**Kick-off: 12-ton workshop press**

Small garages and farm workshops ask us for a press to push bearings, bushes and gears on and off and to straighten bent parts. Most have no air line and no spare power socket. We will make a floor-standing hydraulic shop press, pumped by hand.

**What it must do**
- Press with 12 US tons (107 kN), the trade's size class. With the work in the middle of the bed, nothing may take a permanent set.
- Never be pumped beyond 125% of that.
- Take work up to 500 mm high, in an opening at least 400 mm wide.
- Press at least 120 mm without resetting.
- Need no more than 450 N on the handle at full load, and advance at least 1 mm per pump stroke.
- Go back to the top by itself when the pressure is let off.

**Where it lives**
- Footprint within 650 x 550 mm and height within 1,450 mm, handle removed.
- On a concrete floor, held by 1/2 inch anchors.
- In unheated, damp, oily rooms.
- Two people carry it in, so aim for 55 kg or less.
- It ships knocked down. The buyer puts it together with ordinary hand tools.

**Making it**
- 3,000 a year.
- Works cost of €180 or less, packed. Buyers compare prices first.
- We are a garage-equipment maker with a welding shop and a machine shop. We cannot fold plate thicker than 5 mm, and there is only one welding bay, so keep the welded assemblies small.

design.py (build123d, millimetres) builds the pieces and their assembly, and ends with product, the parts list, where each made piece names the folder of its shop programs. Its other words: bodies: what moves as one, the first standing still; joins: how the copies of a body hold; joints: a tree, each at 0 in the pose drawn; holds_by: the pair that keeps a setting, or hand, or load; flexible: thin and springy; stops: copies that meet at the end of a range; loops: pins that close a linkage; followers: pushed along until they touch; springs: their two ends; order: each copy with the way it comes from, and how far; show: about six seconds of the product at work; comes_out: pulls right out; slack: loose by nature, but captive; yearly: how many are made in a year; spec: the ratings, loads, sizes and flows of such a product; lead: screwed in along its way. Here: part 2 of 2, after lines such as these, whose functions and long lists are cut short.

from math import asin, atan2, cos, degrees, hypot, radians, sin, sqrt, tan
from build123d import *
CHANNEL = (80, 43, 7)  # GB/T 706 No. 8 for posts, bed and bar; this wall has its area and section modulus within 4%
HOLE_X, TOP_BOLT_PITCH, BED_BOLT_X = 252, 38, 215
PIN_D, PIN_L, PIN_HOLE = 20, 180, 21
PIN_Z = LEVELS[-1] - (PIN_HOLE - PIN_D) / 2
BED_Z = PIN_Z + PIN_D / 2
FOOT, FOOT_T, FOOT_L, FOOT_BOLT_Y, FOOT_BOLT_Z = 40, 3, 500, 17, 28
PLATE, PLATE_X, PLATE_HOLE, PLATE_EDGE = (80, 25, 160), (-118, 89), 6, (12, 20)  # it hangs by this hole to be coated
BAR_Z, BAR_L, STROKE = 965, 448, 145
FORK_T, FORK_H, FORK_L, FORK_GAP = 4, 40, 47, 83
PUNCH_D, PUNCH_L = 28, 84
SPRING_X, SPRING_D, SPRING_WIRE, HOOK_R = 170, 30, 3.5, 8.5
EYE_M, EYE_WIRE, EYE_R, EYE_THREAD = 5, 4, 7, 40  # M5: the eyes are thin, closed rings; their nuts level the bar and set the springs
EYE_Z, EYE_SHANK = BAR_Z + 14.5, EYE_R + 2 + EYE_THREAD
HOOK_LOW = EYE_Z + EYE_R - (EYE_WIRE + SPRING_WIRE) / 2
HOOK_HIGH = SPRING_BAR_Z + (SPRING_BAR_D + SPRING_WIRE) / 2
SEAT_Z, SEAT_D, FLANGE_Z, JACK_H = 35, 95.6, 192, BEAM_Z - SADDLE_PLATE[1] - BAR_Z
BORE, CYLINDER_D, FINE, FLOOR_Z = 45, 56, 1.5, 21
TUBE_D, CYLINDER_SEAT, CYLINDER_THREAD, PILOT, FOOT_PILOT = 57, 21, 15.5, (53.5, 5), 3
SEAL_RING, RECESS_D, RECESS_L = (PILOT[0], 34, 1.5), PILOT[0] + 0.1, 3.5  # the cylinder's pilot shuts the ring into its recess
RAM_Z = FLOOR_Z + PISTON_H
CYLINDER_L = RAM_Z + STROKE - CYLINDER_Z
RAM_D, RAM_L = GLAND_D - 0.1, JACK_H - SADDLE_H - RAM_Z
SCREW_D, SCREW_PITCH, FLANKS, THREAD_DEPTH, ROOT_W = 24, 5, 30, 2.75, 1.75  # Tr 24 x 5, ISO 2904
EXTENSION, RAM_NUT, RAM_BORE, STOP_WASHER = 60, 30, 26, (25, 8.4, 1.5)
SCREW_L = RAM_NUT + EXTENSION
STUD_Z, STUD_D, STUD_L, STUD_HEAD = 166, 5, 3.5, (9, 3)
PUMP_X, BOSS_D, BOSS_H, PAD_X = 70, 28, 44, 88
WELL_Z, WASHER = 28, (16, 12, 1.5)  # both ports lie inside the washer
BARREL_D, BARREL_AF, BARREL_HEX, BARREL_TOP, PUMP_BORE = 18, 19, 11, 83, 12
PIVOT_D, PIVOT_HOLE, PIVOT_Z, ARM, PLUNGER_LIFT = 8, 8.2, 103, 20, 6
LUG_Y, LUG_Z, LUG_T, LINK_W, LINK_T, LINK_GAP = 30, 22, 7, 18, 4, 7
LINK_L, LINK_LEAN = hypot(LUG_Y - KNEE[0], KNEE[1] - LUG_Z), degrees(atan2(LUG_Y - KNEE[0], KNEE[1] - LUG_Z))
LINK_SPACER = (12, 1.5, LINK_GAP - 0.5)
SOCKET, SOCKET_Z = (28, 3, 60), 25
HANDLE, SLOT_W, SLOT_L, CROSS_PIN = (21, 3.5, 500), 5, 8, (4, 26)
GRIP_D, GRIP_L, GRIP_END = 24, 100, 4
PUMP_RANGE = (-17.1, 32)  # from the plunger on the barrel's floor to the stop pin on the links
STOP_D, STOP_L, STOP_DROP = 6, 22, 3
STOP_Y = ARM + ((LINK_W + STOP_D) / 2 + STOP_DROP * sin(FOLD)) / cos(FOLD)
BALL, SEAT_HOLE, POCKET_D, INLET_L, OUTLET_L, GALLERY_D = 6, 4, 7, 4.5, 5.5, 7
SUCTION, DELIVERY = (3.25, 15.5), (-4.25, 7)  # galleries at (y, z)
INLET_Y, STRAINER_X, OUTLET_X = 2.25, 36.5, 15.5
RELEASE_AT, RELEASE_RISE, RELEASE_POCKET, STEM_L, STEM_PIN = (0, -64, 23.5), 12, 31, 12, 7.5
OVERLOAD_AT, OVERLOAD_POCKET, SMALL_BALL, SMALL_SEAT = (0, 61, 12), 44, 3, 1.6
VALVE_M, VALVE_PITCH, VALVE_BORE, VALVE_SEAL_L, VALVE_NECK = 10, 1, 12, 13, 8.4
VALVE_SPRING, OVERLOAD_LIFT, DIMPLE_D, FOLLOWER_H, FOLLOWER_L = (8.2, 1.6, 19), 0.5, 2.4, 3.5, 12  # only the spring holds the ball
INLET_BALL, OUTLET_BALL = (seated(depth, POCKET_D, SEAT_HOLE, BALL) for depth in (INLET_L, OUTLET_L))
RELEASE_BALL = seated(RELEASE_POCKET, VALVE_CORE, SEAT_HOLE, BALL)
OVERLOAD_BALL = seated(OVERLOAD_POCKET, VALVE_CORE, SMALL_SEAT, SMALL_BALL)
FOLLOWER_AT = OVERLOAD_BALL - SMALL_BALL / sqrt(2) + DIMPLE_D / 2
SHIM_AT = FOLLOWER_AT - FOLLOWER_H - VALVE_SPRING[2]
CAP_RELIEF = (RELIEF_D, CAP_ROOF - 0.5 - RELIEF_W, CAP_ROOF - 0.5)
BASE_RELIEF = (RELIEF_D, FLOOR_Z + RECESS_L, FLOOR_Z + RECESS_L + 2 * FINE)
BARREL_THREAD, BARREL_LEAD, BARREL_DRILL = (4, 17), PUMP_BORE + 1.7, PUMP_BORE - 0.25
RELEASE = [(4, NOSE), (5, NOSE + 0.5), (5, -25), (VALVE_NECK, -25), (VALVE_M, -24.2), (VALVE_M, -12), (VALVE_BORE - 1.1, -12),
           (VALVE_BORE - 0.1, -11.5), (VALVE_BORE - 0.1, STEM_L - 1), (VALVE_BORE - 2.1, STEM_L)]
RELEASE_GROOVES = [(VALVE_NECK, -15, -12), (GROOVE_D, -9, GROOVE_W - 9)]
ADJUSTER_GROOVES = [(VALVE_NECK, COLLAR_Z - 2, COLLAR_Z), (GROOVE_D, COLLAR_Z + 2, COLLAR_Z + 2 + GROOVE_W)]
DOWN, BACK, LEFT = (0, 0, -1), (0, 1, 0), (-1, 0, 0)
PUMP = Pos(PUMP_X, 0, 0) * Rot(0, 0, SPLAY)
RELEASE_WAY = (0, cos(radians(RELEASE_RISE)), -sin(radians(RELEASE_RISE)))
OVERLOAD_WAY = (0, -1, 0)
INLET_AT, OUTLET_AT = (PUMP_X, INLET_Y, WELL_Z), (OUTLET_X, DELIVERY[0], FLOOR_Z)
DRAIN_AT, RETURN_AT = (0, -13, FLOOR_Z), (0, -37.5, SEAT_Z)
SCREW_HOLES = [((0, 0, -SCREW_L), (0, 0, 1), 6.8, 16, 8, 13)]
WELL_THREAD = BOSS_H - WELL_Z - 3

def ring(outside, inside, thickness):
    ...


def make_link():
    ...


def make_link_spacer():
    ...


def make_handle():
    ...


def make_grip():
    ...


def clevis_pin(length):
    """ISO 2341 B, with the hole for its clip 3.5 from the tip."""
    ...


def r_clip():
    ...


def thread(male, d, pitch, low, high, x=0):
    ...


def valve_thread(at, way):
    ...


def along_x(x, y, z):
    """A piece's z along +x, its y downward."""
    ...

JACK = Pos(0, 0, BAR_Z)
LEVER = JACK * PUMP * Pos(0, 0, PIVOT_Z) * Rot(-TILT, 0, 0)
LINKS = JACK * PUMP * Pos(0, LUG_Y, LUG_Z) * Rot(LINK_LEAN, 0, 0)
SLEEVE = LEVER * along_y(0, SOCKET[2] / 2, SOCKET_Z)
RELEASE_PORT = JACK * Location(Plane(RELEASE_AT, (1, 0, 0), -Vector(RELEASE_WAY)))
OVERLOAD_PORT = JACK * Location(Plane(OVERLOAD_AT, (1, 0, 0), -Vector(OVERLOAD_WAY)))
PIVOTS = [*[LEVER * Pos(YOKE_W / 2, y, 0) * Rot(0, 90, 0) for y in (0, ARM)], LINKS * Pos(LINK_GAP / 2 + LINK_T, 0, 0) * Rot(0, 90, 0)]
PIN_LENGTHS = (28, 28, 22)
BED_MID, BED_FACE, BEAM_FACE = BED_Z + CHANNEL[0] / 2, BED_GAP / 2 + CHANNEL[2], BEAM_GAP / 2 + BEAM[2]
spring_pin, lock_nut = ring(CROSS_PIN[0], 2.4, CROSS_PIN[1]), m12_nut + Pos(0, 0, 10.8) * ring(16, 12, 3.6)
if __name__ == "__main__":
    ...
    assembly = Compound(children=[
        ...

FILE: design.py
        SLEEVE * along_x(-CROSS_PIN[1] / 2, 0, SLOT_L - CROSS_PIN[0] / 2) * spring_pin,  # Cross pin-2

        *[LINKS * Location(Plane.YZ.offset(x)) * make_link() for x in (-LINK_GAP / 2 - LINK_T, LINK_GAP / 2)],  # Link
        LINKS * along_x(-LINK_SPACER[2] / 2, 0, LINK_L) * make_link_spacer(),  # Link spacer-1

        LEVER * along_x(-STOP_L / 2, STOP_Y, -STOP_DROP) * ring(STOP_D, 3.6, STOP_L),  # Stop pin-1
        *[place * clevis_pin(PIN_LENGTHS[0]) for place in PIVOTS[:2]],  # Socket pin
        PIVOTS[2] * clevis_pin(PIN_LENGTHS[2]),  # Link pin-1
        *[place * Pos(0, 0, 4.3 - length) * ring(16, 8.4, 1.6) for place, length in zip(PIVOTS, PIN_LENGTHS)],  # Pin washer
        *[place * Pos(0, 0, 3.5 - length) * Rot(0, 0, 180) * r_clip() for place, length in zip(PIVOTS, PIN_LENGTHS)],  # R-clip
        SLEEVE * make_handle(),  # Handle-1
        SLEEVE * Pos(0, 0, HANDLE[2] - GRIP_L) * make_grip(),  # Grip-1
    ])


def copies(name, count=2):
    return [f"{name}-{i + 1}" for i in range(count)]


def made(name, material, finish, *threads):
    return {name: {"folder": name.lower().replace(" ", "_"), "material": material, "finish": finish} | ({"threads": threads} if threads else {})}


def way(place, x=0, y=0, z=1):
    """A direction of a placed piece, in the product's frame."""
    return (place * Pos(x, y, z)).position - place.position


def inside(mouth):
    """A point just inside an upright oil way of the jack's base."""
    return (JACK * Pos(mouth) * Pos(0, 0, -2)).position


def put(names, side=None, travel=0):
    return {"put": [names] if isinstance(names, str) else names} | ({"from": side, "travel": travel} if side else {})


def group(name, *steps):
    return {"group": name, "steps": steps}


def slide(name, on, at, axis, low, high, **more):
    return {"name": name, "type": "slide", "on": on, "moves": name, "at": at, "axis": axis, "range": [low, high], **more}


def stop(joint, at, first, second):
    return {"joint": joint, "at": at, "between": [first, second]}


S235, S355, C45, ALLOY = "mild steel S235", "structural steel S355", "steel C45", "alloy steel 42CrMo4"
IRON = "ductile iron"  # EN-GJS-500-7; the alloy steel is bought quenched and tempered
FREE_CUTTING, NBR, SPRING_STEEL = "free-cutting steel 11SMnPb30", "rubber NBR", "spring steel"
RED, JACK_RED, BLACK, ZINC, DARK = "#d80c14 paint", "#b80e18 paint", "#121014 paint", "zinc steel", "blackened steel"
ABOVE, BELOW, FRONT, RIGHT = (0, 0, 1), DOWN, (0, -1, 0), (1, 0, 0)
PIN_WAY, RELEASE_OUT, HANDLE_OUT = way(PIVOTS[0]), way(RELEASE_PORT), way(SLEEVE)
BED_RANGE = (FOOT - BED_Z, BAR_Z - FORK_H - BED_Z - CHANNEL[0])
INLET_LIFT = INLET_BALL - BALL / 2 + WASHER[2]  # to the barrel's floor
OUTLET_LIFT = OUTLET_BALL - sqrt(BALL ** 2 / 4 - (SEAL_RING[1] / 2 - hypot(OUTLET_X, DELIVERY[0])) ** 2)  # to the nylon ring's edge
RELEASE_TURNS, EXTENSION_TURN = 12.5, 360 * EXTENSION / SCREW_PITCH
RATING, PRESSURE = 107000, 673  # newtons, and bar in the 45 mm bore

product = {
    "name": "12-ton hydraulic shop press",
    "yearly": 3000,
    "pieces": {
        **made("Post", S355, RED), **made("Foot", S235, RED), **made("Spreader", S235, RED), **made("Spreader tab", S235, RED),
        **made("Beam channel", S355, RED), **made("Beam rib", S355, RED), **made("Spring bar", S235, RED),
        **made("Saddle plate", S355, RED), **made("Locator ring", S235, RED),
        **made("Support pin", ALLOY, ZINC), **made("Bed channel", S355, BLACK), **made("Bed spacer", S235, ZINC), **made("Press plate", S355, BLACK),
        **made("Press bar", S355, BLACK), **made("Guide fork", S235, BLACK), **made("Press pin", S355, BLACK),
        **made("Return spring", SPRING_STEEL, DARK),
        **made("Jack base", IRON, JACK_RED, thread(False, CYLINDER_D, FINE, BASE_RELIEF[2], SEAT_Z),
               thread(False, BARREL_D, FINE, BOSS_H - WELL_THREAD, BOSS_H, PUMP_X),
               valve_thread(RELEASE_AT, RELEASE_WAY), valve_thread(OVERLOAD_AT, OVERLOAD_WAY)),
        **made("Cylinder", ALLOY, "steel", thread(True, CYLINDER_D, FINE, FOOT_PILOT, CYLINDER_THREAD),
               thread(True, CYLINDER_D, FINE, CYLINDER_L - CYLINDER_THREAD, CYLINDER_L - PILOT[1])),
        **made("Cylinder seal", "PA6", "white plastic"), **made("Piston", C45, "steel"), **made("Piston cup", "PA6", "white plastic"),
        **made("Ram", ALLOY, DARK), **made("Extension screw", ALLOY, DARK, thread(False, 8, 1.25, -SCREW_L, SCREW_HOLES[0][-1] - SCREW_L)),
        **made("Cap", C45, JACK_RED, thread(False, CYLINDER_D, FINE, 0, CAP_RELIEF[1])),
        **made("Reservoir", "steel DC01", JACK_RED), **made("Lower gasket", NBR, "black rubber"), **made("Upper gasket", NBR, "#b80e18 rubber"),
        **made("Filler plug", NBR, "black rubber"), **made("Bail", S235, JACK_RED), **made("Bail stud", S235, JACK_RED),
        **made("Pump barrel", ALLOY, JACK_RED, thread(True, BARREL_D, FINE, *BARREL_THREAD)), **made("Plunger", C45, DARK),
        **made("Socket tube", S355, JACK_RED), **made("Socket yoke", S355, JACK_RED), **made("Link", S355, JACK_RED),
        **made("Link spacer", S235, ZINC), **made("Handle", S355, RED), **made("Grip", NBR, "#2c3034 rubber"),
        **made("Release screw", FREE_CUTTING, JACK_RED, thread(True, VALVE_M, VALVE_PITCH, RELEASE[3][1], RELEASE_GROOVES[0][1])),
        **made("Overload screw", FREE_CUTTING, DARK, thread(True, VALVE_M, VALVE_PITCH, 0, ADJUSTER_GROOVES[0][1])),
        **made("Overload follower", FREE_CUTTING, "steel"), **made("Overload spring", SPRING_STEEL, "steel"),
        "Top bolt": {"bought": "ISO 4014 hexagon bolt M12 x 120, class 8.8", "material": "bolt steel 23MnB4", "finish": ZINC, "threads": [thread(True, 12, 1.75, -120, -90)]},
        "Top nut": {"bought": "ISO7040 M12"},  # drawn up until the beam's webs spring in onto the post
        "Bed bolt": {"bought": "ISO4017 M12x120"}, "Bed nut": {"bought": "ISO4032 M12"}, "Bed washer": {"bought": "ISO7089 M12"},
        "Foot bolt": {"bought": "ISO4017 M10x25"}, "Foot nut": {"bought": "ISO4032 M10"},
        "Eye bolt": {"bought": "forged eye bolt M5 x 40, closed eye 10", "material": C45, "finish": DARK, "threads": [thread(True, EYE_M, 0.8, -EYE_SHANK, EYE_THREAD - EYE_SHANK)]},
        "Eye nut": {"bought": "ISO4032 M5"}, "Eye lock nut": {"bought": "ISO4035 M5", "finish": DARK},
        "Jack screw": {"bought": "ISO4762 M8x20"}, "Stop screw": {"bought": "ISO4762 M8x12"},  # both with a thread-locking patch
        "Stop washer": {"bought": "repair washer 8.4 x 25 x 1.5", "material": S235, "finish": ZINC},
        "Gallery plug": {"bought": "DIN 906 taper plug M8x1, with sealant", "material": C45, "finish": DARK, "threads": [thread(True, 8, 1, -8, 0)]},
        "Valve ball": {"bought": "BALL 6"}, "Overload ball": {"bought": "BALL 3"},
        "Piston O-ring": {"bought": "ORING 33x5", "material": NBR}, "Cap O-ring": {"bought": "ORING 40x3.5", "material": NBR},
        "Plunger O-ring": {"bought": "ORING 8.5x2", "material": NBR}, "Valve O-ring": {"bought": "ORING 8.5x2", "material": NBR},
        "Plunger back-up ring": {"bought": "split PTFE back-up ring 8.7 x 12 x 1", "material": "PTFE", "finish": "white plastic", "flexible": True},
        "Copper washer": {"bought": "DIN 7603 A sealing ring 12 x 16 x 1.5", "material": "copper", "finish": "copper"},
        "Strainer": {"bought": "push-in nylon mesh strainer 6 x 22", "material": "PA6", "finish": "white plastic"},
        "Overload shim": {"bought": "shim rings 4 x 8, 1 thick in all", "material": S235, "finish": "steel"},
        "Overload cap": {"bought": "push-in blanking plug 12", "material": "LDPE", "finish": "black plastic"},
        "Cross pin": {"bought": "ISO 8752 spring pin 4 x 26", "material": SPRING_STEEL, "finish": JACK_RED},
        "Socket pin": {"bought": "ISO 2341 B clevis pin 8 x 28, hardened", "material": C45, "finish": JACK_RED},
        "Link pin": {"bought": "ISO 2341 B clevis pin 8 x 22, hardened", "material": C45, "finish": JACK_RED},
        "Stop pin": {"bought": "ISO 8752 spring pin 6 x 22", "material": SPRING_STEEL, "finish": JACK_RED},
        "Pin washer": {"bought": "ISO7089 M8", "finish": JACK_RED},
        "R-clip": {"bought": "spring wire clip (R-clip) 1.6 for 8 mm pins", "material": SPRING_STEEL, "finish": DARK, "flexible": True},
    },
    "bodies": {
        "frame": ["Post-1"],
        "saddle": ["Extension screw-1", "Stop washer-1", "Stop screw-1"],
        "ram": ["Ram-1", "Piston-1", "Piston O-ring-1", "Piston cup-1"],
        "stroke": ["Press bar-1", *copies("Guide fork"), "Press pin-1", *copies("Eye bolt"), *copies("Eye lock nut"), *copies("Eye nut"),
                   *copies("Jack screw"), "Jack base-1", *copies("Gallery plug"), "Overload screw-1", "Valve O-ring-2", "Overload cap-1",
                   "Overload spring-1", "Overload shim-1", "Strainer-1", "Cylinder seal-1", "Cylinder-1", "Lower gasket-1", "Reservoir-1", "Upper gasket-1", "Cap-1",
                   "Cap O-ring-1", "Filler plug-1", *copies("Bail stud"), "Copper washer-1", "Pump barrel-1"],
        "plunger": ["Plunger-1", "Plunger O-ring-1", "Plunger back-up ring-1"],
        "lever": ["Socket yoke-1", "Socket tube-1", "Cross pin-2", "Stop pin-1"],
        "left link": ["Link-1"], "right link": ["Link-2"],
        "plunger pin": ["Socket pin-1", "Pin washer-1", "R-clip-1"], "knee pin": ["Socket pin-2", "Pin washer-2", "R-clip-2", "Link spacer-1"],
        "lug pin": ["Link pin-1", "Pin washer-3", "R-clip-3"],
        "handle": ["Handle-1", "Grip-1"],
        "release": ["Release screw-1", "Cross pin-1", "Valve O-ring-1"],
        "inlet ball": ["Valve ball-1"], "outlet ball": ["Valve ball-2"], "release ball": ["Valve ball-3"],
        "overload": ["Overload ball-1", "Overload follower-1"],
        "bail": ["Bail-1"],
        "bed": [*copies("Bed channel"), *copies("Bed spacer"), *copies("Bed bolt"), *copies("Bed washer"), *copies("Bed nut")],
        "left plate": ["Press plate-1"], "right plate": ["Press plate-2"],
        "left pin": ["Support pin-1"], "right pin": ["Support pin-2"],
    },
    "joins": [
        *[[part, side, "weld"] for part in copies("Beam rib") + copies("Spring bar") + ["Saddle plate-1"] for side in copies("Beam channel")],
        *[[part, "Saddle plate-1", "weld"] for part in copies("Beam rib") + ["Locator ring-1"]],
        *[[tab, "Spreader-1", "weld"] for tab in copies("Spreader tab")],
        *[[part, "Press bar-1", "weld"] for part in copies("Guide fork") + ["Press pin-1"]],
        *[[stud, "Reservoir-1", "weld"] for stud in copies("Bail stud")], ["Socket tube-1", "Socket yoke-1", "weld"],
        ["Piston O-ring-1", "Piston-1", "press"], ["Cap O-ring-1", "Cap-1", "press"],  # each is only sprung into its groove
        ["Piston-1", "Ram-1", "press"], ["Cross pin-1", "Release screw-1", "press"], ["Cross pin-2", "Socket tube-1", "press"],
        ["Strainer-1", "Jack base-1", "press"], ["Overload cap-1", "Jack base-1", "press"], ["Grip-1", "Handle-1", "press"],
        ["Stop pin-1", "Socket yoke-1", "press"], ["Filler plug-1", "Reservoir-1", "snap"],
        *[[clip, pin, "clamp"] for clip, pin in zip(copies("R-clip", 3), copies("Socket pin") + ["Link pin-1"])],
    ],
    "joints": [
        {"name": "ram", "type": "slide", "on": "frame", "moves": "ram", "at": (0, 0, BAR_Z + RAM_Z + RAM_L), "axis": DOWN},
        {"name": "extension", "type": "screw", "on": "ram", "moves": "saddle", "at": (0, 0, BAR_Z + RAM_Z + RAM_L), "axis": ABOVE,
         "pitch": SCREW_PITCH, "range": [0, EXTENSION_TURN]},
        slide("stroke", "ram", JACK.position, DOWN, 0, STROKE, holds_by="load"),
        {"name": "plunger", "type": "slide", "on": "stroke", "moves": "plunger", "at": LEVER.position, "axis": ABOVE},
        {"name": "lever", "type": "hinge", "on": "plunger", "moves": "lever", "at": LEVER.position, "axis": -PIN_WAY, "range": PUMP_RANGE, "holds_by": "posed"},
        *[{"name": link, "type": "hinge", "on": "stroke", "moves": link, "at": LINKS.position, "axis": PIN_WAY} for link in ("left link", "right link")],
        *[{"name": pin, "type": "hinge", "on": on, "moves": pin, "at": place.position, "axis": PIN_WAY}
          for pin, on, place in zip(("plunger pin", "knee pin", "lug pin"), ("lever", "lever", "stroke"), PIVOTS)],
        slide("handle", "lever", SLEEVE.position, HANDLE_OUT, 0, SOCKET[2], comes_out=True),
        {"name": "release", "type": "screw", "on": "stroke", "moves": "release", "at": RELEASE_PORT.position, "axis": RELEASE_OUT,
         "pitch": VALVE_PITCH, "range": [0, 360 * RELEASE_TURNS], "comes_out": True, "holds_by": ["Valve O-ring-1", "Jack base-1"]},
        slide("release ball", "stroke", (RELEASE_PORT * Pos(0, 0, -RELEASE_BALL)).position, RELEASE_OUT, 0, RELEASE_TURNS * VALVE_PITCH),
        slide("inlet ball", "stroke", (JACK * Pos(INLET_AT)).position, ABOVE, 0, INLET_LIFT, holds_by="load"),
        slide("outlet ball", "stroke", (JACK * Pos(OUTLET_AT)).position, ABOVE, 0, OUTLET_LIFT, holds_by="load"),
        slide("overload", "stroke", (OVERLOAD_PORT * Pos(0, 0, -OVERLOAD_BALL)).position, BACK, 0, OVERLOAD_LIFT, holds_by="load"),
        {"name": "bail", "type": "hinge", "on": "stroke", "moves": "bail", "at": (0, 0, BAR_Z + STUD_Z), "axis": RIGHT, "slack": True},
        slide("left pin", "frame", (-HOLE_X, 0, PIN_Z), FRONT, 0, PIN_L, comes_out=True),
        slide("right pin", "frame", (HOLE_X, 0, PIN_Z), FRONT, 0, PIN_L, comes_out=True),
        slide("bed", "frame", (0, 0, BED_MID), ABOVE, *BED_RANGE, after={"left pin": PIN_L, "right pin": PIN_L}, holds_by=["Support pin-1", "Bed channel-1"]),
        *[slide(plate, "bed", (x, 0, BED_Z + CHANNEL[0]), FRONT, 0, 200, loose=True) for plate, x in zip(("left plate", "right plate"), PLATE_X)],  # they lie anywhere on the bed
    ],
    "loops": [*[{"between": [link, "knee pin"], "at": (LEVER * Pos(0, ARM, 0)).position, "axis": PIN_WAY} for link in ("left link", "right link")],
              {"between": ["saddle", "frame"], "at": (0, 0, BAR_Z + JACK_H), "axis": ABOVE}],  # the springs keep the saddle in its ring
    "followers": [{"joint": "release ball", "between": ["Valve ball-3", "Release screw-1"], "toward": 1}],  # the oil pushes it
    "stops": [
        stop("extension", 0, "Extension screw-1", "Ram-1"), stop("extension", EXTENSION_TURN, "Stop washer-1", "Ram-1"),
        stop("stroke", 0, "Piston-1", "Jack base-1"), stop("stroke", STROKE, "Piston-1", "Cap-1"),
        stop("lever", PUMP_RANGE[0], "Plunger-1", "Pump barrel-1"), stop("lever", PUMP_RANGE[1], "Stop pin-1", "Link-1"),
        stop("handle", 0, "Handle-1", "Cross pin-2"),
        stop("inlet ball", 0, "Valve ball-1", "Jack base-1"), stop("inlet ball", INLET_LIFT, "Valve ball-1", "Pump barrel-1"),
        stop("outlet ball", 0, "Valve ball-2", "Jack base-1"), stop("outlet ball", OUTLET_LIFT, "Valve ball-2", "Cylinder seal-1"),
        stop("overload", 0, "Overload ball-1", "Jack base-1"),
        stop("bed", BED_RANGE[0], "Bed channel-1", "Foot-1"), stop("bed", BED_RANGE[1], "Bed channel-1", "Guide fork-1"),
    ],
    "springs": [
        *[{"copy": spring, "from": ["stroke", (x, 0, HOOK_LOW)], "to": ["frame", (x, 0, HOOK_HIGH)]}
          for spring, x in zip(copies("Return spring"), (-SPRING_X, SPRING_X))],
        {"copy": "Overload spring-1", "from": ["overload", (OVERLOAD_PORT * Pos(0, 0, FOLLOWER_H - FOLLOWER_AT)).position],
         "to": ["stroke", (OVERLOAD_PORT * Pos(0, 0, -SHIM_AT)).position]},
    ],
    "spec": {
        "work": [{"drive": "lever", "by": "arm", "out": "plunger", "travel": 16, "newtons": round(RATING * (PUMP_BORE / BORE) ** 2)}],
        "loads": [{"on": "Saddle plate-1", "newtons": RATING, "way": ABOVE, "at": (0, 0, BAR_Z + JACK_H)},
                  *[{"on": side, "newtons": RATING / 2, "way": DOWN, "at": (0, s * BED_FACE, BED_Z + CHANNEL[0])} for side, s in zip(copies("Bed channel"), (-1, 1))],
                  {"on": "Press pin-1", "newtons": RATING, "way": ABOVE, "at": (0, 0, BAR_Z - CHANNEL[2] - PUNCH_L)},
                  {"in": "Cylinder-1", "bar": PRESSURE}, {"in": "Pump barrel-1", "bar": PRESSURE}],
        "flows": [{"of": "hydraulic oil", "bar": PRESSURE, "in": inside(DRAIN_AT), "out": inside(RETURN_AT),
                   "open": {"release": 720, "release ball": 2}, "shut": {"release": 0, "release ball": 0}}],
    },
    "order": [
        group("spreader", put("Spreader-1"), put("Spreader tab-1", LEFT, 20), put("Spreader tab-2", RIGHT, 20)),
        group("beam", put("Saddle plate-1"), put("Locator ring-1", BELOW, 20), put("Beam channel-1", ABOVE, 20), put("Beam channel-2", ABOVE, 20),
              put(copies("Beam rib"), ABOVE, 100), put(copies("Spring bar"), BELOW, 30)),
        group("bar", put("Press bar-1"), put("Press pin-1", BELOW, 50), put("Guide fork-1", LEFT, 20), put("Guide fork-2", RIGHT, 20)),
        group("socket", put("Socket yoke-1"), put("Socket tube-1", ABOVE, 20), put("Cross pin-2", PIN_WAY, 35),
              put(copies("Link"), -way(LINKS), 30), put("Link spacer-1", way(LEVER, 0, 1, 0), 40), put("Socket pin-2", PIN_WAY, 35),
              put("Pin washer-2", -PIN_WAY, 15), put("R-clip-2", way(LEVER), 20), put("Stop pin-1", PIN_WAY, 30)),
        group("shell", put("Reservoir-1"), put("Bail-1", BACK, 80), put("Bail stud-1", LEFT, 15), put("Bail stud-2", RIGHT, 15)),
        group("release screw", put("Release screw-1"), put("Cross pin-1", way(RELEASE_PORT, 0, 1, 0), 30), put("Valve O-ring-1", -RELEASE_OUT, 25)),
        group("overload screw", put("Overload screw-1"), put("Valve O-ring-2", BACK, 10)),
        group("ram", put("Ram-1"), put("Extension screw-1", ABOVE, 100) | {"lead": SCREW_PITCH, "at": JACK.position},
              put("Stop washer-1", BELOW, 90), put("Stop screw-1", BELOW, 100), put("Piston-1", BELOW, 30), put("Piston cup-1", BELOW, 20), put("Piston O-ring-1", BELOW, 15)),
        group("plunger", put("Plunger-1"), put("Plunger back-up ring-1", BELOW, 10), put("Plunger O-ring-1", BELOW, 10)),
        group("cap", put("Cap-1"), put("Cap O-ring-1", ABOVE, 15), put("Upper gasket-1", BELOW, 25)),

        group("jack", put("Jack base-1"), put(copies("Gallery plug"), RIGHT, 15), put(copies("Valve ball") + ["Strainer-1"], ABOVE, 40),
              put("Valve ball-3", RELEASE_OUT, 45), put("@release screw", RELEASE_OUT, 40),
              put("Overload ball-1", BACK, 55), put("Overload follower-1", BACK, 55), put("Overload spring-1", BACK, 55), put("Overload shim-1", BACK, 55),
              put("@overload screw", BACK, 35), put("Overload cap-1", BACK, 10),
              put(["Cylinder seal-1", "Copper washer-1", "Lower gasket-1"], ABOVE, 40), put(["Cylinder-1", "Pump barrel-1"], ABOVE, 40),
              put("@ram", ABOVE, 180), put("@shell", ABOVE, 200), put("@cap", ABOVE, 60), put("@plunger", ABOVE, 60),
              put("@socket", ABOVE, 30), put(["Socket pin-1", "Link pin-1"], PIN_WAY, 35),
              {"put": ["Pin washer-1"], "path": [PIN_WAY * -6.5, way(PUMP, 0, -90, 0)]}, {"put": ["Pin washer-3"], "path": [PIN_WAY * -8, way(PUMP, 0, 60, 0)]},
              put("R-clip-1", way(LEVER), 20), put("R-clip-3", way(LINKS), 20), put("Filler plug-1", BACK, 15)),
        *[group(eye, put(eye), put(nut, BELOW, 45)) for eye, nut in zip(copies("Eye bolt"), copies("Eye lock nut"))],
        group("carriage", put("@bar"), put("@Eye bolt-1", ABOVE, 50), put("@Eye bolt-2", ABOVE, 50), put(copies("Eye nut"), BELOW, 50),
              put("@jack", ABOVE, 20), put(copies("Jack screw"), BELOW, 60)),
        put("@spreader"), put("Foot-1", LEFT, 20), put("Foot-2", RIGHT, 20), put(copies("Post"), ABOVE, 50),
        put(["Foot bolt-1", "Foot bolt-2"], LEFT, 70), put(["Foot bolt-3", "Foot bolt-4"], RIGHT, 70),
        put(["Foot nut-1", "Foot nut-2"], RIGHT, 20), put(["Foot nut-3", "Foot nut-4"], LEFT, 20),
        put(copies("Support pin"), FRONT, 150), put("Bed channel-1", FRONT, 60), put(copies("Bed bolt"), FRONT, 120),
        put(copies("Bed spacer"), BACK, 120), put("Bed channel-2", BACK, 60), put(copies("Bed washer"), BACK, 60), put(copies("Bed nut"), BACK, 60),
        put("@carriage", ABOVE, 430), put("@beam", ABOVE, 120),
        put(copies("Top bolt", 4), FRONT, 150), put(copies("Top nut", 4), BACK, 50),
        put(copies("Return spring"), FRONT, 100),  # each is stretched and hooked on while the carriage is held up
        put(copies("Press plate"), ABOVE, 30),
        group("handle", put("Handle-1"), put("Grip-1", HANDLE_OUT, 110)), put("@handle", HANDLE_OUT, 70),
    ],
    "show": [
        *[step for i in range(4) for step in ({"move": {"lever": 30}, "seconds": 0.45}, {"move": {"lever": -10, "stroke": 25 * (i + 1)}, "seconds": 0.55})],
        {"move": {"lever": 0, "release": 540}, "seconds": 0.7}, {"move": {"stroke": 0}, "seconds": 1.2}, {"move": {"release": 0}, "seconds": 0.5},
    ],
}
